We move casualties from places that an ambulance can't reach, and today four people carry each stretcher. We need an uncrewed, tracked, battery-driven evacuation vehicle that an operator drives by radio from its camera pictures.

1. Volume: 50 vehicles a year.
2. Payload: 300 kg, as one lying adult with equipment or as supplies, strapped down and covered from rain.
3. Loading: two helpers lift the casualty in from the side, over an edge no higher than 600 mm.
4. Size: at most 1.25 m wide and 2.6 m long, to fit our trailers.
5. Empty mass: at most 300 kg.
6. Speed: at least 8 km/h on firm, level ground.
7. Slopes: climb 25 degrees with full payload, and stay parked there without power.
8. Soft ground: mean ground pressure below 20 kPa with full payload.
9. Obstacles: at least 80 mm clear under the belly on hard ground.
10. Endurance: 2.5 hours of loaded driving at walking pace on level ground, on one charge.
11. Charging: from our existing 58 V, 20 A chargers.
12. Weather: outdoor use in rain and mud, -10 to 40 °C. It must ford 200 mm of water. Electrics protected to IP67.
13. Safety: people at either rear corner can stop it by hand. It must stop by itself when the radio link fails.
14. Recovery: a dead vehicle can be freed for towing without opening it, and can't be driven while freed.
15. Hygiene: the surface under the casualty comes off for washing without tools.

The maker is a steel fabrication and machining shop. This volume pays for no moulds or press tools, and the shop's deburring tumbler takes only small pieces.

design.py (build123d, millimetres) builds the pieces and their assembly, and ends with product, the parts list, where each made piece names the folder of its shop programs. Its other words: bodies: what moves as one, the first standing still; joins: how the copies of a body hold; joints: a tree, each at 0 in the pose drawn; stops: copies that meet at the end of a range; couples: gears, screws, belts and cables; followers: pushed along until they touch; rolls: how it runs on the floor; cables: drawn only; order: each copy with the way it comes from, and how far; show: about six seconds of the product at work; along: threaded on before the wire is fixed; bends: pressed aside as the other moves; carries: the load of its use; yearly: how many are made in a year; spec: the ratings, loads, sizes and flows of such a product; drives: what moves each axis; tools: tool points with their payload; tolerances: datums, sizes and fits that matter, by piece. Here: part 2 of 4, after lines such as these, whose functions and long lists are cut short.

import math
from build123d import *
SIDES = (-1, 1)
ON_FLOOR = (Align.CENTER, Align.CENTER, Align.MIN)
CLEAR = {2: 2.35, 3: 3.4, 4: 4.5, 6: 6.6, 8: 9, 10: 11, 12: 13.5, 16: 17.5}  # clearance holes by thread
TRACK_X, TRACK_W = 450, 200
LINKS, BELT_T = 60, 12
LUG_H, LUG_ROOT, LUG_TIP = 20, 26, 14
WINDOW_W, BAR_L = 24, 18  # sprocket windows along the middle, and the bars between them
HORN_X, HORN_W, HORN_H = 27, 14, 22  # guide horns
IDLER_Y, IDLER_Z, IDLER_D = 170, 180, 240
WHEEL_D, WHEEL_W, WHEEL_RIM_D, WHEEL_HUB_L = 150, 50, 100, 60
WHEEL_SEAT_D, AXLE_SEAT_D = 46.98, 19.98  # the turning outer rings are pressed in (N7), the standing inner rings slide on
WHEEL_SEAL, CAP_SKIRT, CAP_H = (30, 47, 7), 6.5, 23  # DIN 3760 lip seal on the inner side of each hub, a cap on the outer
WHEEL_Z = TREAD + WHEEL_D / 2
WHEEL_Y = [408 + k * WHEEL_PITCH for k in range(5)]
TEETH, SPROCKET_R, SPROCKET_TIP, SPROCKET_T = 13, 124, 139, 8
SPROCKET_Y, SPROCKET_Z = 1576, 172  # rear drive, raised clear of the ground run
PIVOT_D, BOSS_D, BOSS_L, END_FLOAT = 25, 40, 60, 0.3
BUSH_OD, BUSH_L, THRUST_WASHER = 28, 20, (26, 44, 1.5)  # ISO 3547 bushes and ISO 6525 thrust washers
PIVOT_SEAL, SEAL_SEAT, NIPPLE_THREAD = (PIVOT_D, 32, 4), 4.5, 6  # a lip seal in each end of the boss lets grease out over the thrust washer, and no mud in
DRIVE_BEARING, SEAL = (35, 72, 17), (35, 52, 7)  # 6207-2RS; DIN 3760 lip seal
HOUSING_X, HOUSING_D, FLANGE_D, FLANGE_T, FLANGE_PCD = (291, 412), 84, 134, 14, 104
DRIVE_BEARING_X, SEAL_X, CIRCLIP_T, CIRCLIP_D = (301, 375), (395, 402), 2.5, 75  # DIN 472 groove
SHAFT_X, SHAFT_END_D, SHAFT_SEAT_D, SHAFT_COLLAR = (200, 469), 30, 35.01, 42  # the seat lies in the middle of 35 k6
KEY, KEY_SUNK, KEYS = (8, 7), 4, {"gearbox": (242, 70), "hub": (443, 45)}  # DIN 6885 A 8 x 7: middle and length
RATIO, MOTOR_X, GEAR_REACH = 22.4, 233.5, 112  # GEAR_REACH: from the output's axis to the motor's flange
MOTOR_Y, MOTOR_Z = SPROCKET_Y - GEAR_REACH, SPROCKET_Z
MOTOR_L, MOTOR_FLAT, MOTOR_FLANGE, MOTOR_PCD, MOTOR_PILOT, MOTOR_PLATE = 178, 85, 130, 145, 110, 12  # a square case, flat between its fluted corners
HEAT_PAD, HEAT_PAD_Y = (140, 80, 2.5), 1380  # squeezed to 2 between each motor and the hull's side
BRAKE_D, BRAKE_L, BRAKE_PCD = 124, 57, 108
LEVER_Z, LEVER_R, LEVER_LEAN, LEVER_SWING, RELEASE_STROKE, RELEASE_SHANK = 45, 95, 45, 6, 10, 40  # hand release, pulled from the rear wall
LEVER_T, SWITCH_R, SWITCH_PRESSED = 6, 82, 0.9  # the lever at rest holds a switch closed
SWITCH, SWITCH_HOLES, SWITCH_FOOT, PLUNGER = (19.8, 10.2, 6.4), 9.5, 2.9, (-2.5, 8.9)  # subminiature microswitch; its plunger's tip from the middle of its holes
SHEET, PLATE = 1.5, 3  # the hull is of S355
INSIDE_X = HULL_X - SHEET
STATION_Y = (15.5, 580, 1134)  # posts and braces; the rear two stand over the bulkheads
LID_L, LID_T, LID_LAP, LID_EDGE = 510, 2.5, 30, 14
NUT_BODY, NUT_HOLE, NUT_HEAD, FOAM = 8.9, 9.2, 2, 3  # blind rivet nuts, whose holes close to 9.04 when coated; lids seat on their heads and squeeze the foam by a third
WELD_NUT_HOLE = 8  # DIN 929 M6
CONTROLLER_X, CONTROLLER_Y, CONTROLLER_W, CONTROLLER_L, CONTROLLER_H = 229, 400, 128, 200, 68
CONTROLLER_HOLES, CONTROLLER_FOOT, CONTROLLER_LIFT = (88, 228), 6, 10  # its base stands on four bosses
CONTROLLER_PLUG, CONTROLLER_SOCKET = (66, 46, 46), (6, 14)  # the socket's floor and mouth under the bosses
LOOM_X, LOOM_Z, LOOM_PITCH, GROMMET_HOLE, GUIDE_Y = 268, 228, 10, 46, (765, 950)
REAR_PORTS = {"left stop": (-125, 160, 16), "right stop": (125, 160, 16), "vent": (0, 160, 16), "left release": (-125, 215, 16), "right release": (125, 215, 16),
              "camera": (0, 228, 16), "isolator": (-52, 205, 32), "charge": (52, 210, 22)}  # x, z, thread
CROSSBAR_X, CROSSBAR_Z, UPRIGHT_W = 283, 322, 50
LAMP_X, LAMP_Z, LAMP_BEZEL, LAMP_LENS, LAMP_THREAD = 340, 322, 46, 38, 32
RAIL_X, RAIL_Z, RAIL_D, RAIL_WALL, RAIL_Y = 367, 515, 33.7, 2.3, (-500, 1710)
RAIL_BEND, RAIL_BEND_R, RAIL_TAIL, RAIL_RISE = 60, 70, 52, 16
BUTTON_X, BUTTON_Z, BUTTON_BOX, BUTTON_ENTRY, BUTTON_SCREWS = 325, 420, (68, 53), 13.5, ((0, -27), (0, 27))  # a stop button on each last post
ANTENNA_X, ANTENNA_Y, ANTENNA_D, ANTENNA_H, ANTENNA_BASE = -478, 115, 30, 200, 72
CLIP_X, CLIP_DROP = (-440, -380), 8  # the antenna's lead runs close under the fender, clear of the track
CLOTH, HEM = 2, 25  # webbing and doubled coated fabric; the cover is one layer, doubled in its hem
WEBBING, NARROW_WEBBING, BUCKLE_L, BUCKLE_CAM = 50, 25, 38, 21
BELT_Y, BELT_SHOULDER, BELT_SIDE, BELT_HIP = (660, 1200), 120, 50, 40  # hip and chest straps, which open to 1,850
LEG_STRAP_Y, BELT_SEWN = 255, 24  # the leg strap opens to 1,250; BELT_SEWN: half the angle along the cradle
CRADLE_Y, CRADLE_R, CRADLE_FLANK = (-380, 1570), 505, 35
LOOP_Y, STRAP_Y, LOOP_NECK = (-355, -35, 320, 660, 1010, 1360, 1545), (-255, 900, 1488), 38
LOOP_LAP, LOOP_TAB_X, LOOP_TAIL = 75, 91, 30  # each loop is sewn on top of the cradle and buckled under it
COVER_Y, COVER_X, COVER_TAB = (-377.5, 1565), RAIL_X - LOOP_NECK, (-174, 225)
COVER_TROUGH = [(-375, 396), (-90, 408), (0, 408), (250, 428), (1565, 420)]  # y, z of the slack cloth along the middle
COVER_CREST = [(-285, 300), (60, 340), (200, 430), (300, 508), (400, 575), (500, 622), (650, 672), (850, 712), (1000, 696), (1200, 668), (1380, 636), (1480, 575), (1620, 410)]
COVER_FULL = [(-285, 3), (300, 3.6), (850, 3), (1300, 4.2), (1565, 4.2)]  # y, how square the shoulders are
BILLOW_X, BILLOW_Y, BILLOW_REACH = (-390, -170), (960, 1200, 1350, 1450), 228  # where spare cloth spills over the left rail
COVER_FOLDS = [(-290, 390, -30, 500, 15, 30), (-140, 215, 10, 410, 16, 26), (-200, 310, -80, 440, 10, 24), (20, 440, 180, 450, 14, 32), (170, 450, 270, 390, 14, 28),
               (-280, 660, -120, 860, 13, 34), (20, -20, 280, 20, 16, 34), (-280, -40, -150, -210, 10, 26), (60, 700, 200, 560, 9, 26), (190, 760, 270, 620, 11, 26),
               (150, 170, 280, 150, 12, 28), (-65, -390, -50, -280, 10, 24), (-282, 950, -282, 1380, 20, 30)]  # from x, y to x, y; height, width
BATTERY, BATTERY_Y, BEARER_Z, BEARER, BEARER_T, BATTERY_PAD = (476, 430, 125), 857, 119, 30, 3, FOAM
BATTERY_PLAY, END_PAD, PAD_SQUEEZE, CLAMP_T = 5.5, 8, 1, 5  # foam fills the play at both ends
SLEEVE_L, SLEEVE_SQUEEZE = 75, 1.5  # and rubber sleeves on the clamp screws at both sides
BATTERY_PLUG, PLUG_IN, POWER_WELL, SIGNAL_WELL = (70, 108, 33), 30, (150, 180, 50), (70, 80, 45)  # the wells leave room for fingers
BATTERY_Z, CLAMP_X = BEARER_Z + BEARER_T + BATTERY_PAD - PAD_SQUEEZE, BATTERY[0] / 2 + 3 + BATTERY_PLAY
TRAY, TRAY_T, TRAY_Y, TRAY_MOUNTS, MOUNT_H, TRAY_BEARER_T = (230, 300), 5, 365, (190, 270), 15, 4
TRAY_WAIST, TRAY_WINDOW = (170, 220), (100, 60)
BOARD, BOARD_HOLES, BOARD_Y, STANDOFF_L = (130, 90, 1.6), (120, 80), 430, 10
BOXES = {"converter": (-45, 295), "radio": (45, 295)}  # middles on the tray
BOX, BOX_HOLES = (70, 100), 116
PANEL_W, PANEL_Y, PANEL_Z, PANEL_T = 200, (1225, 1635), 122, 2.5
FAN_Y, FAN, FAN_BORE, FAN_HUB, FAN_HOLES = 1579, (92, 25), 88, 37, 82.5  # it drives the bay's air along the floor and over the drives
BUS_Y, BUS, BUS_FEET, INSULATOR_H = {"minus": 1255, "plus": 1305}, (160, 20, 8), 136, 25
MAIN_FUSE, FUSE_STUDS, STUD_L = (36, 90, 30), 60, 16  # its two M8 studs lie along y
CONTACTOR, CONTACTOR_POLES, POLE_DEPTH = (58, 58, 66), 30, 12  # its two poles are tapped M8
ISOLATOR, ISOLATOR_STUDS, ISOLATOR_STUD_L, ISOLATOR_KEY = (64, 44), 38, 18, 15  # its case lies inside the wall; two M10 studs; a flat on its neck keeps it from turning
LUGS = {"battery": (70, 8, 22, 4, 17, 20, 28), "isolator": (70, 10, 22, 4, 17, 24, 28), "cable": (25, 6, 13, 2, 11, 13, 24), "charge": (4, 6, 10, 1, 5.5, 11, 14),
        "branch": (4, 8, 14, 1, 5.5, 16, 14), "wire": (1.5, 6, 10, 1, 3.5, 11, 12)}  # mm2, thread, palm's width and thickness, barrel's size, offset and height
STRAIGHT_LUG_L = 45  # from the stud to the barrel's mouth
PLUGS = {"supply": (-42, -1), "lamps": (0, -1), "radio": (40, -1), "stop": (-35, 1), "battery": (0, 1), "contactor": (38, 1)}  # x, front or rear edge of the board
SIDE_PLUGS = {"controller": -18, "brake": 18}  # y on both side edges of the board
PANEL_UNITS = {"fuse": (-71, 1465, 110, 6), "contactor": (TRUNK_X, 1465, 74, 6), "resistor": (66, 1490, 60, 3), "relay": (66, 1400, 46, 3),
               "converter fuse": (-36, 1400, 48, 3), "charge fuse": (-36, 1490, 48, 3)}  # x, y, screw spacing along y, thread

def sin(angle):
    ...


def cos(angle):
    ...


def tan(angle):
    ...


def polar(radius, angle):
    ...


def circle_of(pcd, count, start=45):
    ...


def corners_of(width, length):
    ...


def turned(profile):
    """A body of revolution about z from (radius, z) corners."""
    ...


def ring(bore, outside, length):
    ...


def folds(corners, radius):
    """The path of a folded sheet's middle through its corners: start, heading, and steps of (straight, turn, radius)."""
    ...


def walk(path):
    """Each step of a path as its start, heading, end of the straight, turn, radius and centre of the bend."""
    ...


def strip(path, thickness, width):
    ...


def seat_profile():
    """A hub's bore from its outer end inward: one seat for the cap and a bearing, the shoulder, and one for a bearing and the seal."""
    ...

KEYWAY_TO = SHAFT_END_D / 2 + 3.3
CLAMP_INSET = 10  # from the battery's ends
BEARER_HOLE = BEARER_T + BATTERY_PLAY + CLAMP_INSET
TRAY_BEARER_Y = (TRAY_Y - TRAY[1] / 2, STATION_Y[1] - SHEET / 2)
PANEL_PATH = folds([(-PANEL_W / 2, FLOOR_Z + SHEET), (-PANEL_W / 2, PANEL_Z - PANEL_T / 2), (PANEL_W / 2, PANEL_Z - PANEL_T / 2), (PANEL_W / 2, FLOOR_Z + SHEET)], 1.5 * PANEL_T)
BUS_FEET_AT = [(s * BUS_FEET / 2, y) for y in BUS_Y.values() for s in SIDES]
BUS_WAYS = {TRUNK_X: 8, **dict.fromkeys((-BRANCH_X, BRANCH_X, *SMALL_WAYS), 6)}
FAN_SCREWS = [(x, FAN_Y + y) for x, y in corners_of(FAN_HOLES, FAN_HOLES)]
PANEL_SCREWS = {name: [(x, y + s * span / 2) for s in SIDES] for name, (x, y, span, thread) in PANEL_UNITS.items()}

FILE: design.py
PANEL_NUTS = BUS_FEET_AT + PANEL_SCREWS["fuse"] + PANEL_SCREWS["contactor"]
PANEL_TAPS = PANEL_SCREWS["resistor"] + PANEL_SCREWS["relay"] + PANEL_SCREWS["converter fuse"] + PANEL_SCREWS["charge fuse"]
MOUNTS_AT = [(x, TRAY_Y + y) for x, y in corners_of(*TRAY_MOUNTS)]
BOX_SCREWS = [(x, y + s * BOX_HOLES / 2) for x, y in BOXES.values() for s in SIDES]
STANDOFFS = [(x, BOARD_Y + y) for x, y in corners_of(*BOARD_HOLES)]


def make_battery_bearer():
    """Angle along x, heel at the origin."""
    with BuildPart() as part:
        with BuildSketch(Plane.YZ):
            Polygon((0, 0), (BEARER, 0), (BEARER, BEARER_T), (BEARER_T, BEARER_T), (BEARER_T, BEARER), (0, BEARER), align=None)
        extrude(amount=INSIDE_X, both=True)
        with Locations([(s * CLAMP_X, BEARER_HOLE) for s in SIDES]):
            Hole(WELD_NUT_HOLE / 2)
    return part.part


def make_battery_pad():
    with BuildPart() as part:
        with BuildSketch():
            RectangleRounded(BATTERY[0] - 20, 2 * CLAMP_INSET, 2)
        extrude(amount=BATTERY_PAD)
    return part.part


def make_battery_end_pad():
    """On a bearer's upright; drawn at its free thickness."""
    with BuildPart() as part:
        with BuildSketch():
            RectangleRounded(BATTERY[0] - 20, 2 * CLAMP_INSET, 2)
        extrude(amount=END_PAD)
    return part.part


def make_battery_clamp():
    with BuildPart() as part:
        with BuildSketch():
            RectangleRounded(2 * CLAMP_X + 24, 26, 5)
            with Locations([(s * CLAMP_X, 0) for s in SIDES]):
                SlotOverall(CLEAR[6] + 4, CLEAR[6], mode=Mode.SUBTRACT)
        extrude(amount=CLAMP_T)
    return part.part


def make_tray_bearer():
    with BuildPart() as part:
        with BuildSketch():
            with Locations((0, sum(TRAY_BEARER_Y) / 2)):
                RectangleRounded(26, TRAY_BEARER_Y[1] - TRAY_BEARER_Y[0], 4)
            with Locations([(0, TRAY_Y + s * TRAY_MOUNTS[1] / 2) for s in SIDES]):
                Circle(4 / 2, mode=Mode.SUBTRACT)  # M4
        extrude(amount=TRAY_BEARER_T)
    return part.part


def make_control_tray():
    with BuildPart() as part:
        with BuildSketch():
            with Locations((0, TRAY_Y)):
                RectangleRounded(*TRAY, 8)
            with Locations([(s * TRAY_WAIST[0], TRAY_Y) for s in SIDES]):
                RectangleRounded(*TRAY_WAIST, 20, mode=Mode.SUBTRACT)
            with Locations((0, BOARD_Y)):
                RectangleRounded(*TRAY_WINDOW, 8, mode=Mode.SUBTRACT)
            for places, d in ((MOUNTS_AT, CLEAR[4]), (BOX_SCREWS, 4), (STANDOFFS, 3)):
                with Locations(places):
                    Circle(d / 2, mode=Mode.SUBTRACT)
        extrude(amount=TRAY_T)
    return part.part


def make_power_panel():
    with BuildPart() as part:
        with Locations((0, sum(PANEL_Y) / 2)):
            add(strip(PANEL_PATH, PANEL_T, PANEL_Y[1] - PANEL_Y[0]))
        for places, d in ((PANEL_NUTS, WELD_NUT_HOLE), (PANEL_TAPS, 3), (FAN_SCREWS, 4), ([(0, FAN_Y)], FAN_BORE)):
            with Locations([(x, y, PANEL_Z) for x, y in places]):
                Hole(d / 2, PANEL_T + 1)
    return part.part


def make_bus_bar():
    with BuildPart() as part:
        with BuildSketch():
            RectangleRounded(BUS[0], BUS[1], 3)
            with Locations([(s * BUS_FEET / 2, 0) for s in SIDES]):
                Circle(CLEAR[6] / 2, mode=Mode.SUBTRACT)
            for x, thread in BUS_WAYS.items():
                with Locations((x, 0)):
                    Circle(thread / 2, mode=Mode.SUBTRACT)  # tapped
        extrude(amount=BUS[2])
    return part.part


# Molex Micro-Fit 3.0 sockets, 43650 in one row and 43045 in two. Each kind of lead has a housing of its own, so that none fits another's socket
POLES = {"supply": (1, 2), "battery": (1, 3), "controller": (1, 4), "contactor": (1, 5), "lamps": (1, 6), "radio": (1, 7), "brake": (2, 2), "stop": (2, 3)}  # rows, and poles in each
PLUG_PITCH, PEG_BACK, PEG_INSET = 3, 4.58, 2.15  # a socket's pegs from its mouth, and from its end poles
SOCKETS = {name: (Vector(x, edge * BOARD[1] / 2), 90 - 90 * edge, POLES[name]) for name, (x, edge) in PLUGS.items()} | {
    (name, side): (Vector(side * BOARD[0] / 2, y), -90 * side, POLES[name]) for name, y in SIDE_PLUGS.items() for side in SIDES}


def pegs(poles):
    """A short socket has one peg in its middle, a longer one two."""
    return [s * (PLUG_PITCH * (poles - 1) / 2 - PEG_INSET) for s in SIDES] if poles > 3 else [0]


def make_control_board():
    with BuildPart() as part:
        with BuildSketch():
            Rectangle(*BOARD[:2])
            with Locations(corners_of(*BOARD_HOLES)):
                Circle(3.2 / 2, mode=Mode.SUBTRACT)
            with Locations([at + polar(PEG_BACK, turn - 90) + polar(peg, turn) for at, turn, (_, poles) in SOCKETS.values() for peg in pegs(poles)]):
                Circle(3 / 2, mode=Mode.SUBTRACT)
        extrude(amount=BOARD[2])
    return part.part


# ---------------------------------------------------------------- cradle, cover and straps

CRADLE_EDGE = (RAIL_X - LOOP_NECK * cos(CRADLE_FLANK), RAIL_Z - LOOP_NECK * sin(CRADLE_FLANK))
CRADLE_PATH = folds([(-CRADLE_EDGE[0], CRADLE_EDGE[1]), (0, RAIL_Z - RAIL_X * tan(CRADLE_FLANK)), CRADLE_EDGE], CRADLE_R)
CRADLE_Z = RAIL_Z - RAIL_X * tan(CRADLE_FLANK) + CRADLE_R * (1 / cos(CRADLE_FLANK) - 1)
LOOP_R = RAIL_D / 2 + CLOTH / 2
EASE = 10  # radius of the gentle bends in webbing


NECK = Vector(-LOOP_NECK, CLOTH + EASE)  # webbing lapped on a cloth along -x spreads from here to a rail at the origin
SPREAD = math.degrees(math.asin((LOOP_R + EASE) / NECK.length) - math.atan2(NECK.Y, LOOP_NECK))
LOOP_LEG = math.sqrt(NECK.length ** 2 - (LOOP_R + EASE) ** 2)
EYE_R, EYE_TURN = 4.5, 200  # a strap's end goes round its buckle's bar and is sewn back on itself
EYE_BACK = ((EYE_R - CLOTH / 2) * (1 - cos(EYE_TURN)) - 0.1) / -sin(EYE_TURN)
TAB_DROOP, TAIL_R, TAIL_L = 25, 5.5, 24
TAB_CORNER, LOOP_TAB_L, BUCKLE_END = Vector(LOOP_TAB_X, CLOTH), 21, 33.5  # a loop's tab leaves the cradle here; from its eye to the buckle's end bar
BUCKLE_TILT = math.degrees(math.asin(LOOP_R / TAB_CORNER.length) - math.atan2(CLOTH, LOOP_TAB_X))


def with_eye(straight):
    return [(straight, EYE_TURN, EYE_R), (EYE_BACK, 0, EASE)]


def on_flank(side, lap):
    """Webbing that is sewn on top of the cradle (1) or under it (-1), from so far inside its edge out to its flat flank: start, heading and first step, about the rail."""
    flat, radius, lead = LOOP_NECK + CRADLE_PATH[2][0][0], CRADLE_R - side * CLOTH, 3
    turn = math.degrees((LOOP_NECK + lap - flat - lead) / radius)
    start = Vector(-flat, CRADLE_R) + polar(radius, -90 - turn) - polar(lead, -turn)
    return start, turn, (lead, turn, radius), flat


def loop_path():
    """From the top of the cradle over the rail, and back under it round the end bar of its buckle; opening the buckles frees the cradle."""
    start, turn, curve, flat = on_flank(1, LOOP_LAP)
    reach = math.sqrt(TAB_CORNER.length ** 2 - LOOP_R ** 2) - LOOP_TAB_L - BUCKLE_END
    return start, -turn, [curve, (flat - LOOP_NECK, SPREAD, EASE), (LOOP_LEG, -180 - SPREAD - BUCKLE_TILT, LOOP_R), (reach, 180, EYE_R), (LOOP_TAIL, 0, EASE)]


def loop_tab_path():
    """Drawn upside down: from under the cradle to the eye that holds a loop's buckle, in line with the loop's pull."""
    start, turn, (lead, _, radius), flat = on_flank(-1, LOOP_TAB_X - LOOP_NECK + LOOP_LAP)
    cut = EASE * tan(BUCKLE_TILT / 2)
    return (start.X, -start.Y), turn, [(lead, -turn, radius), (flat - LOOP_TAB_X - cut, BUCKLE_TILT, EASE), *with_eye(LOOP_TAB_L - cut)]


def eye_of(path):
    """The middle of the eye at a strap's end, and the heading of its buckle."""
    _, heading, _, _, _, eye = list(walk(path))[-2]
    return eye, heading


def cover_strap_path():
    """From under the cover's hem, under the rail and up through the buckle of the tab that comes over it; opening the buckle frees the cover."""
    eye, heading = eye_of(BUCKLE_TAB_PATH)
    cam, rise = eye + polar(BUCKLE_CAM + CLOTH / 2, heading), heading + 90
    climb, cut = (cam.Y + LOOP_R) / sin(rise), EASE * tan(rise / 2)
    return (-LOOP_NECK - HEM, -CLOTH), 0, [(HEM, -SPREAD, EASE), (LOOP_LEG, SPREAD, LOOP_R), (cam.X - climb * cos(rise) - cut, rise, EASE), (climb - cut + 2.5, -120, TAIL_R), (TAIL_L, 0, EASE)]


def belt_path(hip, side, shoulder, tail_round):
    """One belt, sewn across the cradle: from the tip of its tail, which lies doubled on it, through the buckle and round to the buckle's eye."""
    radius, flat, eye, fold = CRADLE_R - CLOTH, 3, -BUCKLE_L / 2, 3
    half = radius * sin(BELT_SEWN) + flat * cos(BELT_SEWN) + hip * (1 - sin(BELT_SEWN)) - shoulder
    top = CRADLE_Z + CRADLE_R - radius * cos(BELT_SEWN) + flat * sin(BELT_SEWN) + hip * cos(BELT_SEWN) + side + shoulder
    back, lower, upper = eye + BUCKLE_CAM + CLOTH / 2 + TAIL_R, 2 * TAIL_R, 2 * (TAIL_R + fold)
    tail = [(half - back - TAIL_L, -90, shoulder + upper), (side, -180, fold), (side, 90, shoulder + lower)] if tail_round else [(half - back - TAIL_L, -180, fold)]
    return (back + TAIL_L, top + upper), 0, [
        *tail, (half - back, 180, TAIL_R), (half - back, -90, shoulder), (side, BELT_SEWN - 90, hip), (flat, -2 * BELT_SEWN, radius),
        (flat, BELT_SEWN - 90, hip), (side, -90, shoulder), *with_eye(half + eye)]


LOOP_PATH, LOOP_TAB_PATH = loop_path(), loop_tab_path()
CASUALTY_STRAP_PATH = belt_path(BELT_HIP, BELT_SIDE, BELT_SHOULDER, True)  # closed over the load
LEG_STRAP_PATH = belt_path(5, 3, 5, False)  # closed empty
LASHING_TAB_PATH = ((-8, LOOP_R + CLOTH), 0, [(38, -80, 48), *with_eye(26)])  # hangs open; a cargo strap goes into its buckle
BUCKLE_TAB_PATH = ((-LOOP_NECK - HEM, CLOTH), 0, [(HEM, SPREAD, EASE), (LOOP_LEG, -SPREAD - TAB_DROOP, LOOP_R), *with_eye(22)])
COVER_TAB_PATH = ((-6, CLOTH / 2 + 0.9), 0, [(14, 16, EASE), *with_eye(32)])
NOSE_STRAP_PATH = folds([(CRADLE_Y[0] + 30, COVER_TROUGH[0][1] + CLOTH + 1.2), (CRADLE_Y[0] - 6, COVER_TROUGH[0][1] + CLOTH + 1.2), (CRADLE_Y[0] - 6, CRADLE_Z - CLOTH),
                         (CRADLE_Y[0] + 30, CRADLE_Z - CLOTH), (-4, CROSSBAR_Z + CLOTH / 2), (STATION_Y[0] + 16, CROSSBAR_Z + CLOTH / 2)], 5)


def make_cradle():
    return strip(CRADLE_PATH, CLOTH, CRADLE_Y[1] - CRADLE_Y[0])


def make_rail_loop():
    return strip(LOOP_PATH, CLOTH, WEBBING)


def make_loop_tab():
    return strip(LOOP_TAB_PATH, CLOTH, WEBBING)


def make_casualty_strap():
    return strip(CASUALTY_STRAP_PATH, CLOTH, WEBBING)


def make_leg_strap():
    return strip(LEG_STRAP_PATH, CLOTH, WEBBING)


def make_lashing_tab():
    return strip(LASHING_TAB_PATH, CLOTH, WEBBING)


def make_cover_strap():
    return strip(cover_strap_path(), CLOTH, WEBBING)


def make_buckle_tab():
    return strip(BUCKLE_TAB_PATH, CLOTH, WEBBING)


def make_cover_tab():
    return strip(COVER_TAB_PATH, CLOTH, NARROW_WEBBING)


def make_nose_strap():
    with BuildPart() as part:
        add(strip(NOSE_STRAP_PATH, CLOTH, WEBBING))
        with Locations((STATION_Y[0], 0, CROSSBAR_Z + CLOTH)):
            Hole(13.5 / 2, CLOTH + 1)
    return part.part


def along(rows, y):
    """The value of (y, value) rows at y, with the corners between them eased."""
    def straight(at):
        at = min(max(at, rows[0][0]), rows[-1][0])
        return next(p + (q - p) * (at - a) / (b - a) for (a, p), (b, q) in zip(rows, rows[1:]) if at <= b)
    return sum(straight(y + step) for step in range(-40, 41, 10)) / 9


def load_height(x, y):
    """The top of the load, a little higher on the left."""
    across = x / 316
    return 400 + (along(COVER_CREST, y) - 400) * math.sqrt(max(1 - abs(across) ** along(COVER_FULL, y), 0)) * (1 - 0.12 * across)


def eased(share):
    share = min(max(share, 0), 1)
    return share ** 2 * (3 - 2 * share)


def drape_height(x, y):
    """Slack in front, drawn over the load, creased, and level with the rails along the hems."""
    hem = COVER_X - HEM
    slack, load = RAIL_Z - (RAIL_Z - along(COVER_TROUGH, y)) * (1 - min(abs(x) / hem, 1) ** 2.8), load_height(x, y)
    z = slack + 8 * math.log1p(math.exp((load - slack) / 8))
    for x0, y0, x1, y1, height, width in COVER_FOLDS:
        t = min(max(((x - x0) * (x1 - x0) + (y - y0) * (y1 - y0)) / math.dist((x0, y0), (x1, y1)) ** 2, 0), 1)
        z += height * math.exp(-(math.dist((x, y), (x0 + t * (x1 - x0), y0 + t * (y1 - y0))) / width) ** 2)
    return RAIL_Z + (z - RAIL_Z) * eased((hem - abs(x)) / 32)


def cover_height(x, y):
    """The cover's top face as it lies, with its billow over the left rail."""
    (a, b, c, d), start, low, z = BILLOW_Y, BILLOW_X[1], RAIL_Z + 20, drape_height(x, y)
    share = eased((y - a) / (b - a)) * eased((d - y) / (d - c)) * (x < start)
    if share:
        z += share * max(low + (drape_height(start, y) - low) * math.sqrt(1 - ((start - x) / BILLOW_REACH) ** 1.4) - z, 0)
    return z


def normal_of(x, y):
    return Vector(cover_height(x - 1, y) - cover_height(x + 1, y), cover_height(x, y - 1) - cover_height(x, y + 1), 2).normalized()


COVER_COLUMNS = sorted({s * x for s in SIDES for x in (0, 24, 48, 72, 96, 120, 144, 168, 191, 212, 231, 247, 261, 272, 281, 289, 296, 303, 311, 322, COVER_X + 8)} | {-352, -367, -379, -387, -393})
COVER_ROWS = 63
COVER_LEFT = [(-COVER_X, COVER_Y[0]), (-COVER_X, BILLOW_Y[0] + 50), (BILLOW_X[0], BILLOW_Y[1]), (BILLOW_X[0], BILLOW_Y[2]), (-COVER_X, BILLOW_Y[3] - 10), (-COVER_X, COVER_Y[1])]


def cloth(under, over):
    """A layer between two heights over the cover's top face, reaching past its edges."""
    sections = []
    for k in range(-6, COVER_ROWS + 7):
        y = COVER_Y[0] + k * (COVER_Y[1] - COVER_Y[0]) / COVER_ROWS
        row = [(x, cover_height(x, y), normal_of(x, y).Z) for x in COVER_COLUMNS]
        upper, lower = (Edge.make_spline([Vector(x, y, z + lift / slope) for x, z, slope in row], parameters=list(range(len(row)))) for lift in (over, under))
        sections.append(Face(Wire([upper, Edge.make_line(upper @ 1, lower @ 1), lower, Edge.make_line(lower @ 0, upper @ 0)])))
    with BuildPart() as part:
        loft(sections)
    return part.part


def make_cover():
    """A flat, rectangular tarpaulin with a hem all round, drawn as it lies over the load; its hump and creases are the load's, and no tool forms them."""
    # The girth over the load is 690 to 860 of its 900; the spare cloth is gathered between the straps
    with BuildSketch() as plan:
        Polygon(*COVER_LEFT[::-1], (COVER_X, COVER_Y[0]), (COVER_X, COVER_Y[1]), align=None)
        fillet(plan.vertices().filter_by_position(Axis.Y, BILLOW_Y[0], BILLOW_Y[3]), 2 * HEM)
    with BuildPart() as field:
        add(cloth(0, CLOTH))
        extrude(offset(plan.sketch, -HEM, kind=Kind.INTERSECTION, mode=Mode.PRIVATE), amount=2 * RAIL_Z, mode=Mode.INTERSECT)
    with BuildPart() as part:
        add(cloth(-CLOTH / 2, CLOTH / 2))
        extrude(plan.sketch, amount=2 * RAIL_Z, mode=Mode.INTERSECT)
        add(field.part, mode=Mode.SUBTRACT)
    return part.part


def make_supply_bundle():
    """The load under the cover, lying in the cradle and drawn in by the two casualty straps."""
    waists, sections = [y + s * 32 for y in BELT_Y for s in SIDES], []
    for y in sorted([290, 400, 520, 850, 1030, 1360, 1470, *waists]):
        if y in waists:
            half, lift, top = 196, CLOTH, [(-230, 520), (-194, 591), (-115, 621), (0, 622), (115, 621), (194, 591), (230, 520)]
        else:
            half, lift, top = 240, 0, [(x, load_height(x, y) - 9) for x in (-240, -160, -80, 0, 80, 160, 240)]
        low = [Vector(x, y, CRADLE_Z + CRADLE_R - math.sqrt((CRADLE_R - CLOTH / 2 - lift) ** 2 - x ** 2)) for x in (-half, 0, half)]
        top = [Vector(x, y, z) for x, z in top]
        sections.append(Face(Wire([Edge.make_three_point_arc(*low), Edge.make_line(low[2], top[-1]), Edge.make_spline(top), Edge.make_line(top[0], low[0])])))
    with BuildPart() as part:
        loft(sections, ruled=True)
    return part.part


# ---------------------------------------------------------------- bought: tracks and road wheels

def track_path():
    """The track's pitch line in (y, z), from under the sprocket round the rear, over the top and back along the ground."""
    wheels = [(Vector(SPROCKET_Y, SPROCKET_Z), SPROCKET_R), (Vector(IDLER_Y, IDLER_Z), (IDLER_D + BELT_T) / 2), *[(Vector(y, WHEEL_Z), (WHEEL_D + BELT_T) / 2) for y in (WHEEL_Y[0], WHEEL_Y[-1])]]
    runs = [(math.degrees(math.atan2((b - a).Y, (b - a).X) + math.asin((p - q) / (b - a).length)), math.sqrt((b - a).length ** 2 - (p - q) ** 2))
            for (a, p), (b, q) in zip(wheels, wheels[1:] + wheels[:1])]
    return [(centre, r, arrive, (leave - arrive) % 360, straight) for (centre, r), (arrive, _), (leave, straight) in zip(wheels, runs[-1:] + runs, runs)]


def track_links():
    """A place for each link: x along the track, y inward, z across."""
    steps = track_path()
    pitch = sum(math.radians(turn) * r + straight for _, r, _, turn, straight in steps) / LINKS
    for k in range(LINKS):
        left = (k * pitch + math.radians(90 - steps[0][2]) * SPROCKET_R) % (LINKS * pitch)
        for centre, r, heading, turn, straight in steps:
            arc = math.radians(turn) * r
            if left <= arc + straight:
                heading += math.degrees(min(left, arc) / r)
                yield Location(centre + polar(r, heading - 90) + polar(max(left - arc, 0), heading), heading)
                break
            left -= arc + straight


def track_band(inner, outer):
    """The loop between two offsets from the pitch line."""
    with BuildSketch() as band:
        for offset_by, mode in ((outer, Mode.ADD), (inner, Mode.SUBTRACT)):
            with BuildLine():
                for centre, r, heading, turn, straight in track_path():
                    arc = CenterArc(centre, r + offset_by, heading - 90, turn)
                    PolarLine(arc @ 1, straight, heading + turn)
            make_face(mode=mode)
    return band.sketch


def make_track():
    """Two corded rubber bands with cross lugs outside and guide horns inside; a steel-cored bar joins them at each lug."""
    skin, half = BELT_T / 2, TRACK_W / 2
    with BuildPart() as link:
        with BuildSketch(Plane.XY.offset(WINDOW_W / 2)):
            Polygon((-LUG_ROOT / 2, 3 - skin), (-LUG_TIP / 2, -skin - LUG_H), (LUG_TIP / 2, -skin - LUG_H), (LUG_ROOT / 2, 3 - skin), align=None)
        extrude(amount=half - WINDOW_W / 2)
        split(bisect_by=Plane((0, -skin, half), z_dir=(0, 0.6, -1)))
        with BuildSketch(Plane.XY.offset(HORN_X)):
            Polygon((-14, skin - 3), (14, skin - 3), (6, skin + HORN_H), (-6, skin + HORN_H), align=None)
        extrude(amount=HORN_W)
        mirror(about=Plane.XY)
        with BuildSketch() as bar:
            Rectangle(BAR_L, BELT_T - 0.2)
            chamfer(bar.vertices(), 3.5)
        extrude(amount=WINDOW_W / 2 + 2, both=True)
    with BuildPart() as part:
        for side in SIDES:
            with Locations((0, 0, side * (half + WINDOW_W / 2) / 2)):
                add(extrude(track_band(-skin, skin), amount=(half - WINDOW_W / 2) / 2, both=True, mode=Mode.PRIVATE))
        with Locations(list(track_links())):
            add(link.part)
    return part.part


def make_road_wheel():
    """The cast centre: hub, web and rim."""
    hub, rim = WHEEL_SEAT_D / 2 + 5, WHEEL_RIM_D / 2
    upper = [(rim, WHEEL_W / 2), (rim - 4, WHEEL_W / 2), (rim - 5, 2.5), (hub + 1, 2.5), (hub, WHEEL_HUB_L / 2)]
    return turned([*upper, *seat_profile(), *[(r, -z) for r, z in upper[::-1]]])


def make_wheel_tyre():
    with BuildPart() as part:
        Cylinder(WHEEL_D / 2, WHEEL_W)
        fillet(part.edges().filter_by(GeomType.CIRCLE), 4)
        Hole(WHEEL_RIM_D / 2)
    return part.part


# ---------------------------------------------------------------- bought: bearings, seals and fasteners

def bearing_rings(bore, outside, width):
    """Inner ring with its race, and outer ring with its balls and recessed seals."""
    a, b, inner, outer = bore / 2, outside / 2, bore / 2 + 0.16 * (outside - bore), outside / 2 - 0.13 * (outside - bore)

    def race(gap):
        return [(inner + gap, 0.3 * width + gap), (inner - 1.5 + gap, 0.3 * width + gap), (inner - 1.5 + gap, 0.7 * width - gap), (inner + gap, 0.7 * width - gap)]

    return (turned([(a, 0), (inner, 0), *race(0), (inner, width), (a, width)]),
            turned([(inner + 0.05, 0.3), *race(0.05), (inner + 0.05, width - 0.3), (outer, width - 0.3), (outer, width), (b, width), (b, 0), (outer, 0), (outer, 0.3)]))


def make_hub_cap():
    """Drawn from sheet; its bead lies on the hub's end at z = 0."""
    r = WHEEL_SEAL[1] / 2
    return turned([(r - 1, -CAP_SKIRT), (r, -CAP_SKIRT), (r, 0), (r + 2, 0), (r + 2, 1.5), (r - 0.5, 1.5), (r - 1.5, CAP_H - 3), (r - 4.5, CAP_H), (0, CAP_H),
                   (0, CAP_H - 1), (r - 5, CAP_H - 1), (r - 2.5, CAP_H - 3.5), (r - 1.5, 0.5)])


def make_grease_nipple():
    with BuildPart() as part:
        with BuildSketch():
            RegularPolygon(7 / 2, 6, major_radius=False, rotation=30)
        extrude(amount=3)
        add(turned([(1.25, -5.5), (2.4, -5.5), (3, -4.9), (3, 3), (2.45, 4.4), (2.45, 5.8), (3.25, 6.8), (3.25, 7.9), (1.6, 10.5), (1, 10.5), (1, 10), (0, 10), (0, 0), (1.25, 0)]))
        Cylinder(1.25, 3, align=ON_FLOOR, mode=Mode.SUBTRACT)
        with Locations((0, 0, 9.6)):
            Sphere(0.9)  # the ball that closes it
    return part.part


def make_battery_sleeve():
    """It grips its M6 clamp screw."""
    return ring(5.5, 2 * (CLAMP_X - BATTERY[0] / 2 + SLEEVE_SQUEEZE), SLEEVE_L)


def make_drain_plug():
    """DIN 908, with a hexagon socket in its collar."""
    with BuildPart() as part:
        add(turned([(0, -12), (8, -12), (8, 0), (10.5, 0), (10.5, 3), (0, 3)]))
        with BuildSketch(Plane.XY.offset(3)):
            RegularPolygon(4, 6, major_radius=False)
        extrude(amount=-7.5, mode=Mode.SUBTRACT)
    return part.part

def shaft_seal(bore, outside, w):
    a, b = bore / 2, outside / 2
    return turned([(a + 1, 0), (b, 0), (b, w), (b - 1.5, w), (b - 1.5, 1.5), (a + 2.5, 1.5), (a + 2.5, w - 1), (a, w - 1), (a, w - 2.5), (a + 1, w - 3.5)])


def make_circlip():
    with BuildPart() as part:
        add(ring(DRIVE_BEARING[1] - 7, CIRCLIP_D, CIRCLIP_T))
        Box(CIRCLIP_D, 14, 3 * CIRCLIP_T, align=(Align.MIN, Align.CENTER, Align.CENTER), mode=Mode.SUBTRACT)
    return part.part


def o_ring(bore, cord):
    with BuildPart() as part:
        Torus((bore + cord) / 2, cord / 2)
    return part.part


def parallel_key(length):
    with BuildPart() as part:
        with BuildSketch(Plane.YZ.offset(SHAFT_END_D / 2 - KEY_SUNK)):
            SlotOverall(length, KEY[0], rotation=90)
        extrude(amount=KEY[1])
    return part.part


def make_pivot_bush():
    """Rolled from lined strip."""
    with BuildPart() as bush:
        Cylinder(BUSH_OD / 2, BUSH_L, align=ON_FLOOR)
        chamfer(bush.edges().filter_by(GeomType.CIRCLE), 0.3)
        Hole(PIVOT_D / 2)
        with Locations((0, -BUSH_OD / 2, 0)):
            Box(0.1, BUSH_OD, 3 * BUSH_L, mode=Mode.SUBTRACT)  # the joint
    return bush.part


def make_pivot_seal():
    """Its lip leans toward z, out of the boss, and is drawn free."""
    lip, r, w = PIVOT_SEAL[0] / 2 - 0.35, PIVOT_SEAL[1] / 2, PIVOT_SEAL[2]
    return turned([(lip + 1, 0), (r, 0), (r, w), (r - 1, w), (r - 1, 1), (lip + 1.7, 1), (lip + 0.9, w - 0.5), (lip, w - 0.5), (lip, w - 1.1)])


def make_heat_pad():
    """Drawn at its free thickness."""
    with BuildPart() as part:
        Box(*HEAT_PAD, align=ON_FLOOR)
    return part.part


def make_weld_stud():
    return turned([(0, 0), (3.75, 0), (3.75, 1), (2.7, 1), (2.7, 2), (3, 2), (3, 11.4), (2.4, 12), (0, 12)])


def studded(d, height, thread, stud, socket=0):
    """A round buffer or insulator with a stud below and a tapped hole above."""
    return turned([(0, -stud), (thread / 2, -stud), (thread / 2, 0), (d / 2, 0), (d / 2, height), *[(thread / 2, height), (thread / 2, height - socket)] * (socket > 0), (0, height - socket)])


def cap_screw(d, length):
    """ISO 4762."""
    head, key = {2: (3.8, 1.5), 3: (5.5, 2.5), 4: (7, 3), 6: (10, 5), 8: (13, 6), 10: (16, 8)}[d]
    with BuildPart() as part:
        add(turned([(0, -length), (d / 2, -length), (d / 2, 0), (head / 2, 0), (head / 2, 0.9 * d), (head / 2 - 0.1 * d, d), (0, d)]))
        with BuildSketch(Plane.XY.offset(d)):
            RegularPolygon(key / 2, 6, major_radius=False)
        extrude(amount=-0.55 * d, mode=Mode.SUBTRACT)
    return part.part


def button_screw(length):
    """ISO 7380 M6."""
    with BuildPart() as part:
        with BuildSketch(Plane.XZ):
            with BuildLine():
                Polyline((2.5, 3.3), (0, 3.3), (0, -length), (3, -length), (3, 0), (5.25, 0), (5.25, 0.5))
                RadiusArc((2.5, 3.3), (5.25, 0.5), 5.5)
            make_face()
        revolve(axis=Axis.Z)
        with BuildSketch(Plane.XY.offset(3.3)):
            RegularPolygon(2, 6, major_radius=False)
        extrude(amount=-2.1, mode=Mode.SUBTRACT)
    return part.part


def hexagon(flats, height, bore=0, shank=0, length=0, collar=0):
    """A nut with its bore and nylon collar, or a bolt with its shank."""
    with BuildPart() as part:
        with BuildSketch():
            RegularPolygon(flats / 2, 6, major_radius=False)
        extrude(amount=height)
        add(turned([(0, 0), (flats / 2, 0), (0.6 * flats, 0.06 * flats), (0.6 * flats, height - 0.06 * flats), (flats / 2, height), (0, height)]), mode=Mode.INTERSECT)
        if collar:
            with Locations((0, 0, height)):
                Cone(0.47 * flats, 0.4 * flats, collar, align=ON_FLOOR)
        if bore:
            Hole(bore / 2)
        else:
            Cylinder(shank / 2, length, align=(Align.CENTER, Align.CENTER, Align.MAX))
    return part.part


def flange_nut(d):
    """DIN 6923."""
    flats, flange = {6: (10, 14.2), 8: (13, 17.9), 10: (15, 21.8)}[d]
    with BuildPart() as part:
        add(hexagon(flats, d, bore=d))
        add(ring(d, flange, 1.2))
    return part.part


def make_rivet_nut():
    """Before it is set."""
    return turned([(0, -16), (NUT_BODY / 2, -16), (NUT_BODY / 2, 0), (6.5, 0), (6.5, NUT_HEAD), (3.15, NUT_HEAD), (3.15, -5), (3, -5), (3, -14.5), (0, -14.5)])


def make_weld_nut():
    """Its pilot points to -z, into the sheet."""
    with BuildPart() as part:
        add(hexagon(11, 5, shank=WELD_NUT_HOLE - 0.1, length=0.8))
        Hole(6 / 2)
    return part.part


def make_cable_clip():
    """It hangs from z = 0 and holds a cable along x."""
    with BuildPart() as part:
        with BuildSketch(Plane.YZ):
            Rectangle(24, 1.5, align=(Align.CENTER, Align.MAX))
            Rectangle(8.6, CLIP_DROP, align=(Align.CENTER, Align.MAX))
            with Locations((0, -CLIP_DROP)):
                Circle(4.3)
                Circle(2.8, mode=Mode.SUBTRACT)
        extrude(amount=4, both=True)
    return part.part


def make_standoff():
    with BuildPart() as part:
        add(hexagon(5.5, STANDOFF_L, shank=3, length=6))
        with Locations((0, 0, STANDOFF_L)):
            Hole(3 / 2, 7)
    return part.part


def make_grommet():
    r = GROMMET_HOLE / 2
    return turned([(r - 3, -2), (r + 2, -2), (r + 2, 0), (r, 0), (r, SHEET), (r + 2, SHEET), (r + 2, SHEET + 2), (r - 3, SHEET + 2)])


def make_tube_plug():
    r = RAIL_D / 2 - RAIL_WALL
    ribs = [(r + lift, z + dz) for z in (-12, -8, -4) for lift, dz in ((-0.6, 0), (0.3, 1.5), (0.3, 2.2), (-0.6, 2.2))]
    return turned([(r - 2.5, -14), (r - 0.6, -14), *ribs, (r - 0.6, 0), (r + 1, 0), (r + 1, 1.5), (0, 1.5), (0, -1), (r - 2.5, -1)])


def buckle(webbing):
    """A cam buckle about its fixed bar: a frame with two slots, and the thumb lever between them."""
    with BuildPart() as part:
        with BuildSketch():
            with Locations((-2.4, 0)):
                RectangleRounded(BUCKLE_L, webbing + 10, 4, align=(Align.MIN, Align.CENTER))
            for start, length in ((2.4, 3.2), (BUCKLE_CAM, 10)):
                with Locations((start, 0)):
                    RectangleRounded(length, webbing + 1, 0.4, align=(Align.MIN, Align.CENTER), mode=Mode.SUBTRACT)
        extrude(amount=2.4, both=True)
        with BuildSketch(Plane.XY.offset(2.4)):
            with Locations((14, 0)):
                RectangleRounded(12, webbing - 4, 3)
        extrude(amount=3, taper=20)
    return part.part


# ---------------------------------------------------------------- bought: drive sets, built along z from the motor's flange toward its tail

GEAR_ROOM = (MOTOR_X - 28, MOTOR_X + 41)  # between the output's bearings
MOTOR_BOX = (70, 125)  # ends of the terminal box along the motor
ON_BRAKE = Plane((-SWITCH[2] / 2, SWITCH_R, LEVER_Z + LEVER_T / 2 + PLUNGER[1] - SWITCH_PRESSED), x_dir=(0, -1, 0), z_dir=(1, 0, 0)).location  # the release switch
SWITCH_SCREWS, SWITCH_TAB = [(s * SWITCH_HOLES / 2, 0) for s in SIDES], 4


def make_motor_stator():
    """Enclosed square case with the windings, a 130 flange, and a terminal box; two sides are ribbed, and the one toward the hull is flat."""
    with BuildPart() as part:
        with BuildSketch():
            RectangleRounded(MOTOR_FLANGE, MOTOR_FLANGE, 12)
            with Locations(circle_of(MOTOR_PCD, 4)):
                Circle(CLEAR[8] / 2, mode=Mode.SUBTRACT)
        extrude(amount=MOTOR_PLATE)
        with BuildSketch():
            Rectangle(MOTOR_FLANGE, MOTOR_FLAT)
            Rectangle(MOTOR_FLAT, MOTOR_FLANGE)
            with GridLocations(MOTOR_FLANGE, 14, 2, 5):
                Rectangle(8, 6, mode=Mode.SUBTRACT)
        extrude(amount=MOTOR_L)
        Cylinder(MOTOR_PILOT / 2, 4, align=(Align.CENTER, Align.CENTER, Align.MAX))
        with Locations((0, MOTOR_FLANGE / 2, (MOTOR_BOX[0] + MOTOR_BOX[1]) / 2)):
            Box(56, 43, MOTOR_BOX[1] - MOTOR_BOX[0], align=(Align.CENTER, Align.MIN, Align.CENTER))
        add(turned([(0, -4), (11.05, -4), (11.05, 24), (39, 24), (39, MOTOR_L - 24), (10.05, MOTOR_L - 24), (10.05, MOTOR_L), (0, MOTOR_L)]), mode=Mode.SUBTRACT)
        with Locations([(x, y, MOTOR_L) for x, y in circle_of(BRAKE_PCD, 4, 0)]):
            Hole(6 / 2, 16)
    return part.part


def make_motor_rotor():
    """Magnet rotor on a shaft with a keyed nose and a keyed tail for the brake."""
    with BuildPart() as part:
        add(turned([(0, -44), (11, -44), (11, 24.2), (38.3, 24.2), (38.3, MOTOR_L - 24.2), (10, MOTOR_L - 24.2), (10, MOTOR_L + 32), (0, MOTOR_L + 32)]))
        with Locations((10.5, 0, -26), (9.5, 0, MOTOR_L + 19)):
            Box(6, 6, 20)
    return part.part


def make_brake_body():
    with BuildPart() as part:
        add(turned([(17.5, 0), (BRAKE_D / 2, 0), (BRAKE_D / 2, BRAKE_L - 1), (BRAKE_D / 2 - 1, BRAKE_L), (17.5, BRAKE_L), (17.5, 18.1), (48, 18.1), (48, 8.9), (17.5, 8.9)]))
        with Locations(Plane.YZ * Pos(0, LEVER_Z)):
            for s in SIDES:
                with Locations((0, 0, s * BRAKE_D / 2)):
                    Cylinder(3, 12)  # the lever's trunnions
        with BuildSketch():
            with Locations((0, BRAKE_D / 2 - 2)):
                Rectangle(14, LEVER_R + 9 - BRAKE_D / 2, align=(Align.CENTER, Align.MIN))
            with Locations((0, LEVER_R)):
                Circle(2.7, mode=Mode.SUBTRACT)
        extrude(amount=3)  # holds the release cable's sheath
        with BuildSketch(Plane(ON_BRAKE)):
            with Locations((-SWITCH[0] / 2, 1)):
                Rectangle(SWITCH_R + SWITCH[0] / 2 - BRAKE_D / 2 + 4, 8, align=(Align.MIN, Align.CENTER))
            with Locations(SWITCH_SCREWS):
                Circle(2 / 2, mode=Mode.SUBTRACT)  # M2
        extrude(amount=-SWITCH_TAB)  # carries the release switch
        with Locations([(x, y, BRAKE_L) for x, y in circle_of(BRAKE_PCD, 4)]):
            Hole(CLEAR[6] / 2)
    return part.part


def make_brake_lever():
    """A yoke on the brake's trunnions, which lie along x; pulled toward the motor, it lifts the armature off the disc."""
    inner = BRAKE_D / 2 + 2
    with BuildPart() as part:
        Cylinder(inner + 3, 12)
        Hole(inner)
        split(bisect_by=Plane((0, -7, 0), z_dir=(0, 1, 0)))
        with Locations((0, inner + 1)):
            Box(10, LEVER_R + 4 - inner, LEVER_T, align=(Align.CENTER, Align.MIN, Align.CENTER))
        with Locations(Plane.YZ):
            Hole(6.1 / 2)
    return part.part


def make_release_switch():
    """It lies on its side; the plunger points to y."""
    with BuildPart() as part:
        with BuildSketch():
            with Locations((0, -SWITCH_FOOT)):
                RectangleRounded(*SWITCH[:2], 0.4, align=(Align.CENTER, Align.MIN))
            with Locations(SWITCH_SCREWS):
                Circle(CLEAR[2] / 2, mode=Mode.SUBTRACT)
        extrude(amount=SWITCH[2])
        with Locations(Plane.XZ * Pos(PLUNGER[0], SWITCH[2] / 2, SWITCH_FOOT - SWITCH[1])):
            Cylinder(1.05, 2.2, align=ON_FLOOR, mode=Mode.SUBTRACT)
    return part.part


def make_switch_plunger():
    """Its tip is at z = 0."""
    return turned([(0, -2.8), (1, -2.8), (1, -0.3), (0.7, 0), (0, 0)])


def make_release_sleeve():
    """Its chamber stops the handle's collar at both ends of the stroke."""
    top = RELEASE_STROKE - 26
    return turned([(3.1, -RELEASE_SHANK), (8, -RELEASE_SHANK), (8, 0), (11, 0), (11, 6), (3.1, 6), (3.1, top), (5.1, top), (5.1, -30), (3.1, -30)])


def make_release_handle():
    with BuildPart() as part:
        add(turned([(0, -34), (3, -34), (3, -30), (5, -30), (5, -26), (3, -26), (3, 24), (0, 24)]))
        with BuildSketch(Plane.XY.offset(24)):
            SlotOverall(48, 12)
        extrude(amount=12)
    return part.part


def keyed_bore(d, key, to, length):
    with BuildPart() as part:
        Cylinder(d / 2, length, align=ON_FLOOR)
        Box(to, key, length, align=(Align.MIN, Align.CENTER, Align.MIN))
    return part.part


def make_brake_disc():
    with BuildPart() as part:
        add(turned([(0, 9), (47, 9), (47, 18), (17, 18), (17, 29), (0, 29)]))
        add(keyed_bore(20, 6, 12.8, 30), mode=Mode.SUBTRACT)
    return part.part


def gearbox_case(side):
    """About the output axis, with x across the vehicle; its flange bolts to the hull's side."""
    inner = MOTOR_X - 56
    motor = Plane((side * MOTOR_X, -GEAR_REACH, 0), x_dir=(1, 0, 0), z_dir=(0, 1, 0))
    wall = Plane((side * INSIDE_X, 0, 0), x_dir=(0, 1, 0), z_dir=(side, 0, 0))
    with BuildPart() as part:
        with BuildSketch(Plane.YZ.offset(side * inner)):
            with Locations((-GEAR_REACH + 6, 0)):
                RectangleRounded(GEAR_REACH + 52, 128, 14, align=(Align.MIN, Align.CENTER))
        extrude(amount=side * (INSIDE_X - inner - 12))
        with BuildSketch(wall):
            RectangleRounded(104, 104, 12)
        extrude(amount=-20)
        with BuildSketch(motor):
            RectangleRounded(MOTOR_FLANGE, MOTOR_FLANGE, 12)
        extrude(amount=16)
        with Locations(wall):
            Hole(HOUSING_D / 2, INSIDE_X - HOUSING_X[0] + 0.5)
            Hole(22.55, INSIDE_X - inner + 1)
            with Locations(circle_of(FLANGE_PCD, 4)):
                Hole(10 / 2, 19)
        with Locations(wall.offset(sum(GEAR_ROOM) / 2 - INSIDE_X)):
            Cylinder(48, GEAR_ROOM[1] - GEAR_ROOM[0] + 0.1, mode=Mode.SUBTRACT)
        with Locations(motor):
            Cylinder(MOTOR_PILOT / 2, 4.5, align=ON_FLOOR, mode=Mode.SUBTRACT)
            Cylinder(20.05, GEAR_REACH - 30, align=ON_FLOOR, mode=Mode.SUBTRACT)
            with Locations((0, 0, 30)):
                Cylinder(30.05, 20.1, mode=Mode.SUBTRACT)
            with Locations(circle_of(MOTOR_PCD, 4)):
                Cylinder(8 / 2, 15, align=ON_FLOOR, mode=Mode.SUBTRACT)
    return part.part


def make_gearbox_input():
    """Keyed sleeve for the motor's shaft, its bearing, and the pinion."""
    with BuildPart() as part:
        add(turned([(0, -6), (20, -6), (20, -20), (30, -20), (30, -40), (20, -40), (20, -55), (13, -55), (13, -66), (15, -66), (15, -88), (0, -88)]))
        with Locations((0, 0, -46)):
            add(keyed_bore(22, 6, 13.8, 41), mode=Mode.SUBTRACT)
    return part.part


def make_gearbox_output():
    """Hollow shaft with the crown wheel."""
    a, b, wheel, (near, far) = MOTOR_X - 56, HOUSING_X[0] - 2, MOTOR_X + 16, GEAR_ROOM
    with BuildPart() as part:
        add(turned([(0, a), (22.5, a), (22.5, near), (34, near), (34, near + 8), (22.5, near + 8), (22.5, wheel), (46, wheel), (46, far), (22.5, far), (22.5, b), (0, b)]))
        with Locations((0, 0, a)):
            add(keyed_bore(SHAFT_END_D, KEY[0], KEYWAY_TO, b - a), mode=Mode.SUBTRACT)
    return part.part


# ---------------------------------------------------------------- bought: electrics

def keyed_plug(width, length, height, grip=0):
    """One bevelled edge along z keys it; its socket is smaller by the grip of the contacts."""
    with BuildPart() as part:
        Box(width - grip, length - grip, height, align=ON_FLOOR)
        chamfer(part.edges().filter_by(Axis.Z).sort_by_distance((width, -length, 0))[0], 6)
    return part.part


def make_controller():
    """Sealed case with fins all round, on four bosses; its socket reaches down through the coaming."""
    with BuildPart() as part:
        with BuildSketch(Plane.XY.offset(CONTROLLER_LIFT)):
            RectangleRounded(CONTROLLER_W, CONTROLLER_HOLES[1] + 24, LID_EDGE)
        extrude(amount=CONTROLLER_FOOT)
        with Locations(corners_of(*CONTROLLER_HOLES)):
            Cylinder(8, CONTROLLER_LIFT, align=ON_FLOOR)
            Hole(3.5)
        with Locations((0, 0, CONTROLLER_LIFT)):
            Box(CONTROLLER_W - 24, CONTROLLER_L - 24, CONTROLLER_H, align=ON_FLOOR)
            Box(CONTROLLER_PLUG[0] + 8, CONTROLLER_PLUG[1] + 8, CONTROLLER_LIFT + CONTROLLER_SOCKET[1], align=(Align.CENTER, Align.CENTER, Align.MAX))
        for z in range(CONTROLLER_H, 15, -11):
            with BuildSketch(Plane.XY.offset(CONTROLLER_LIFT + z)):
                RectangleRounded(CONTROLLER_W, CONTROLLER_L, 6)
            extrude(amount=-3)
        with Locations((0, 0, -CONTROLLER_SOCKET[0] - CONTROLLER_PLUG[2])):
            add(keyed_plug(*CONTROLLER_PLUG, 0.06), mode=Mode.SUBTRACT)
    return part.part


PLUG_END = BATTERY_Y + BATTERY[1] / 2 - POWER_WELL[1] - PLUG_IN + BATTERY_PLUG[1]
SIGNAL_SOCKET = BATTERY_Y - BATTERY[1] / 2 + SIGNAL_WELL[1] - 14


def make_battery():
    with BuildPart() as part:
        with BuildSketch():
            RectangleRounded(*BATTERY[:2], 10)
        extrude(amount=BATTERY[2])
        chamfer(part.edges().group_by(Axis.Z)[0], 3)
        with Locations([(s * 150, 0, BATTERY[2]) for s in SIDES]):
            Box(36, 130, 50, mode=Mode.SUBTRACT)
        with Locations([(s * 150, 0, BATTERY[2] - 4) for s in SIDES]):
            Box(12, 130, 8)  # sunk handles
        for s, (width, length, depth) in zip(SIDES, (SIGNAL_WELL, POWER_WELL)):
            with Locations((0, s * (BATTERY[1] - length) / 2, BATTERY[2] - depth)):
                Box(width, length, depth, align=ON_FLOOR, mode=Mode.SUBTRACT)
        with Locations(Plane.XZ * Pos(0, LOOM_Z - BATTERY_Z, BATTERY_Y - PLUG_END)):
            add(keyed_plug(BATTERY_PLUG[0], BATTERY_PLUG[2], BATTERY_PLUG[1], 0.06), mode=Mode.SUBTRACT)  # power socket
        with Locations(Plane.XZ * Pos(0, LOOM_Z - BATTERY_Z, BATTERY_Y - SIGNAL_SOCKET)):
            Cylinder(6, 14, align=(Align.CENTER, Align.CENTER, Align.MAX))  # M12 socket of the management board
    return part.part


def cable_lug(kind):
    """Right-angled tube lug; its barrel stands toward -y."""
    _, thread, width, palm, barrel, offset, height = LUGS[kind]
    with BuildPart() as part:
        with BuildSketch():
            SlotCenterPoint((0, -offset / 2), (0, 0), width)
            Circle(thread / 2 + 0.2, mode=Mode.SUBTRACT)
        extrude(amount=palm)
        with Locations((0, -offset)):
            Cylinder(barrel / 2, height, align=ON_FLOOR)
    return part.part


def make_contactor_lug():
    """Straight tube lug; its barrel lies toward -y."""
    _, thread, width, palm, barrel, offset, _ = LUGS["battery"]
    with BuildPart() as part:
        with BuildSketch():
            SlotCenterPoint((0, -offset / 4), (0, 0), width)
            Circle(thread / 2 + 0.2, mode=Mode.SUBTRACT)
        extrude(amount=palm)
        with BuildSketch(Plane.XZ.offset(STRAIGHT_LUG_L)):
            with Locations((0, barrel / 2 + 0.5)):
                Circle(barrel / 2)
        extrude(amount=offset - 4 - STRAIGHT_LUG_L)
    return part.part


def make_fan_frame():
    """With closed corners, for through screws; four struts hold the motor."""
    with BuildPart() as part:
        with BuildSketch():
            RectangleRounded(FAN[0], FAN[0], 4)
            Circle(FAN_BORE / 2, mode=Mode.SUBTRACT)
            with Locations(corners_of(FAN_HOLES, FAN_HOLES)):
                Circle(4.3 / 2, mode=Mode.SUBTRACT)
        extrude(amount=FAN[1])
        with BuildSketch():
            Circle(FAN_HUB / 2)
            with PolarLocations(0, 2, 0, 180):
                Rectangle(FAN_BORE + 1, 4)
        extrude(amount=3)
    return part.part


def make_fan_rotor():
    with BuildPart() as part:
        with Locations((0, 0, 3)):
            Cylinder(FAN_HUB / 2 - 0.5, FAN[1] - 3.5, align=ON_FLOOR)
        with Locations((0, 0, 14)):
            with PolarLocations((FAN_HUB + FAN_BORE) / 4 - 3, 7):
                Box((FAN_BORE - FAN_HUB) / 2, 20, 1.2, rotation=(55, 0, 0))
    return part.part


def make_stop_button():
    """A sealed box with two threaded inserts in its back; the gland for its lead points to +y."""
    size, height = BUTTON_BOX
    with BuildPart() as part:
        with BuildSketch():
            RectangleRounded(size, size, 5)
        extrude(amount=height)
        fillet(part.edges().group_by(Axis.Z)[-1], 2)
        add(turned([(0, height), (14.75, height), (14.75, height + 11), (8, height + 11), (8, height + 20), (0, height + 20)]))
        with Locations(Plane.XZ * Pos(0, BUTTON_ENTRY, -size / 2)):
            Cylinder(8, 24)
        with Locations(*BUTTON_SCREWS):
            Cylinder(4 / 2, 9, align=ON_FLOOR, mode=Mode.SUBTRACT)
    return part.part


def make_stop_button_head():
    return turned([(r, BUTTON_BOX[1] + z) for r, z in ((0, 20), (20, 20), (20, 33), (15, 38), (0, 39))])


def footed(width, length, height, span, thread, foot=3):
    """A cased unit with a foot at each end."""
    with BuildPart() as part:
        with BuildSketch():
            RectangleRounded(min(width, 30), span + 2.4 * thread, 3)
            with Locations([(0, s * span / 2) for s in SIDES]):
                Circle(CLEAR[thread] / 2, mode=Mode.SUBTRACT)
        extrude(amount=foot)
        with BuildSketch():
            RectangleRounded(width, length, min(width, length) / 2 - 0.5 if width == length else 3)
        extrude(amount=height)
    return part.part


def make_main_fuse():
    with BuildPart() as part:
        add(footed(*MAIN_FUSE, *PANEL_UNITS["fuse"][2:], 5))
        with Locations([(0, s * FUSE_STUDS / 2, MAIN_FUSE[2]) for s in SIDES]):
            Cylinder(8 / 2, STUD_L, align=ON_FLOOR)
    return part.part


def make_contactor():
    with BuildPart() as part:
        add(footed(*CONTACTOR, *PANEL_UNITS["contactor"][2:], 5))
        with Locations([(0, s * CONTACTOR_POLES / 2, CONTACTOR[2]) for s in SIDES]):
            Hole(8 / 2, POLE_DEPTH)
    return part.part


def panel_unit(thread, shank, front, bore=0):
    """A threaded shank behind the panel's face at z = 0, and (radius, z) corners in front of it."""
    return turned([(bore / 2, -shank), (thread / 2, -shank), (thread / 2, 0), *front, (bore / 2, front[-1][1])])


def make_lamp():
    return turned([(0, -30), (LAMP_THREAD / 2, -30), (LAMP_THREAD / 2, 0), (LAMP_BEZEL / 2, 0), (LAMP_BEZEL / 2, 5), (LAMP_BEZEL / 2 - 2, 8), (LAMP_LENS / 2, 8), (LAMP_LENS / 2, 4), (0, 4)])


def make_lamp_lens():
    with BuildPart() as part:
        with BuildSketch(Plane.XZ):
            with BuildLine():
                Polyline((0, 11), (0, 4), (LAMP_LENS / 2, 4), (LAMP_LENS / 2, 8))
                TangentArc((0, 11), (LAMP_LENS / 2, 8), tangent=(1, 0))
            make_face()
        revolve(axis=Axis.Z)
    return part.part


def make_antenna_base():
    r = ANTENNA_D / 2
    with BuildPart() as part:
        add(panel_unit(16, 12, [(r - 2, 0), (r - 2, 24), (r, 28), (r, ANTENNA_BASE)]))
        with Locations(Plane.XZ * Pos(0, 14)):
            Cylinder(7, ANTENNA_D + 2)  # the pin of its folding knuckle
    return part.part


def make_antenna_rod():
    with BuildPart() as part:
        Cylinder(ANTENNA_D / 2 - 0.5, ANTENNA_H - ANTENNA_BASE, align=ON_FLOOR)
        fillet(part.edges().sort_by(Axis.Z)[-1], 3)
    return part.part


def make_isolator():
    """Its case lies behind the wall's inner face at z = 0; neck and knob pass the hole, and a rib parts the two studs."""
    size, depth = ISOLATOR
    with BuildPart() as part:
        add(panel_unit(REAR_PORTS["isolator"][2], 1, [(REAR_PORTS["isolator"][2] / 2, 14), (8, 14), (8, 17)]))
        with Locations((0, -ISOLATOR_KEY)):
            Box(size, size, size, align=(Align.CENTER, Align.MAX, Align.MIN), mode=Mode.SUBTRACT)
        with BuildSketch():
            RectangleRounded(size, size, 8)
        extrude(amount=-depth)
        with BuildSketch(Plane.XY.offset(17)):
            SlotOverall(29, 10)
        extrude(amount=16)
        with Locations((0, 0, -depth)):
            Box(3, size - 16, ISOLATOR_STUD_L, align=(Align.CENTER, Align.CENTER, Align.MAX))
            with GridLocations(ISOLATOR_STUDS, 0, 2, 1):
                Cylinder(10 / 2, ISOLATOR_STUD_L, align=(Align.CENTER, Align.CENTER, Align.MAX))
    return part.part


def make_gland():
    with BuildPart() as part:
        add(hexagon(19, 3.5, shank=16, length=8))
        add(turned([(0, 3.5), (7.6, 3.5), (7.6, 5.5), (10.6, 5.5), (10.6, 19), (7.6, 25), (0, 25)]))
        Hole(3)
    return part.part


# ---------------------------------------------------------------- places

def across(side, x, y, z):
    """A piece's z points outward on that side, its x toward the rear."""
    return Plane((side * x, y, z), x_dir=(0, 1, 0), z_dir=(side, 0, 0)).location


def inward(side, x, y, z):
    return across(-side, -x, y, z)


def side_plate(side, x, thickness, y=0, z=0):
    """A plate drawn in (y, z), with its inner face at x on that side."""
    return Plane.YZ.location * Pos(y, z, x if side > 0 else -x - thickness)


def cross_plate(side, y, thickness, x=0, z=0):
    """A plate drawn in (x, z) for the right side, with its front face at y; on the left it is turned over."""
    return Plane((side * x, y + thickness * (side > 0), z), x_dir=(side, 0, 0), z_dir=(0, -side, 0)).location


def rearward(x, y, z):
    return Plane((x, y, z), x_dir=(1, 0, 0), z_dir=(0, 1, 0)).location


def forward(x, y, z):
    return Plane((x, y, z), x_dir=(1, 0, 0), z_dir=(0, -1, 0)).location


def slanted(side, x, y, z, angle):
    return Plane((side * x, y, z), x_dir=(side * sin(angle), 0, -cos(angle)), z_dir=(side * cos(angle), 0, sin(angle))).location


def on_rail(side, y, tilt=0):
    """x points outward from the rail's middle, raised by tilt."""
    return Pos(side * RAIL_X, y, RAIL_Z) * Rot(0, 0, 90 - side * 90) * Rot(0, -tilt, 0)


def rail_place(side):
    return Pos(side * RAIL_X, 0, RAIL_Z) * Rot(0, -90 - side * (90 - RAIL_RISE), 0)


def motor_place(side, z=0):
    """The terminal box looks toward the middle of the vehicle."""
    return Plane((side * MOTOR_X, MOTOR_Y - z, MOTOR_Z), x_dir=(0, 0, side), z_dir=(0, -1, 0)).location


def brake_place(side):
    """The lever leans up and inward, so that its cable passes over the motor's terminal box."""
    return motor_place(side, MOTOR_L) * Rot(0, 0, -side * LEVER_LEAN)
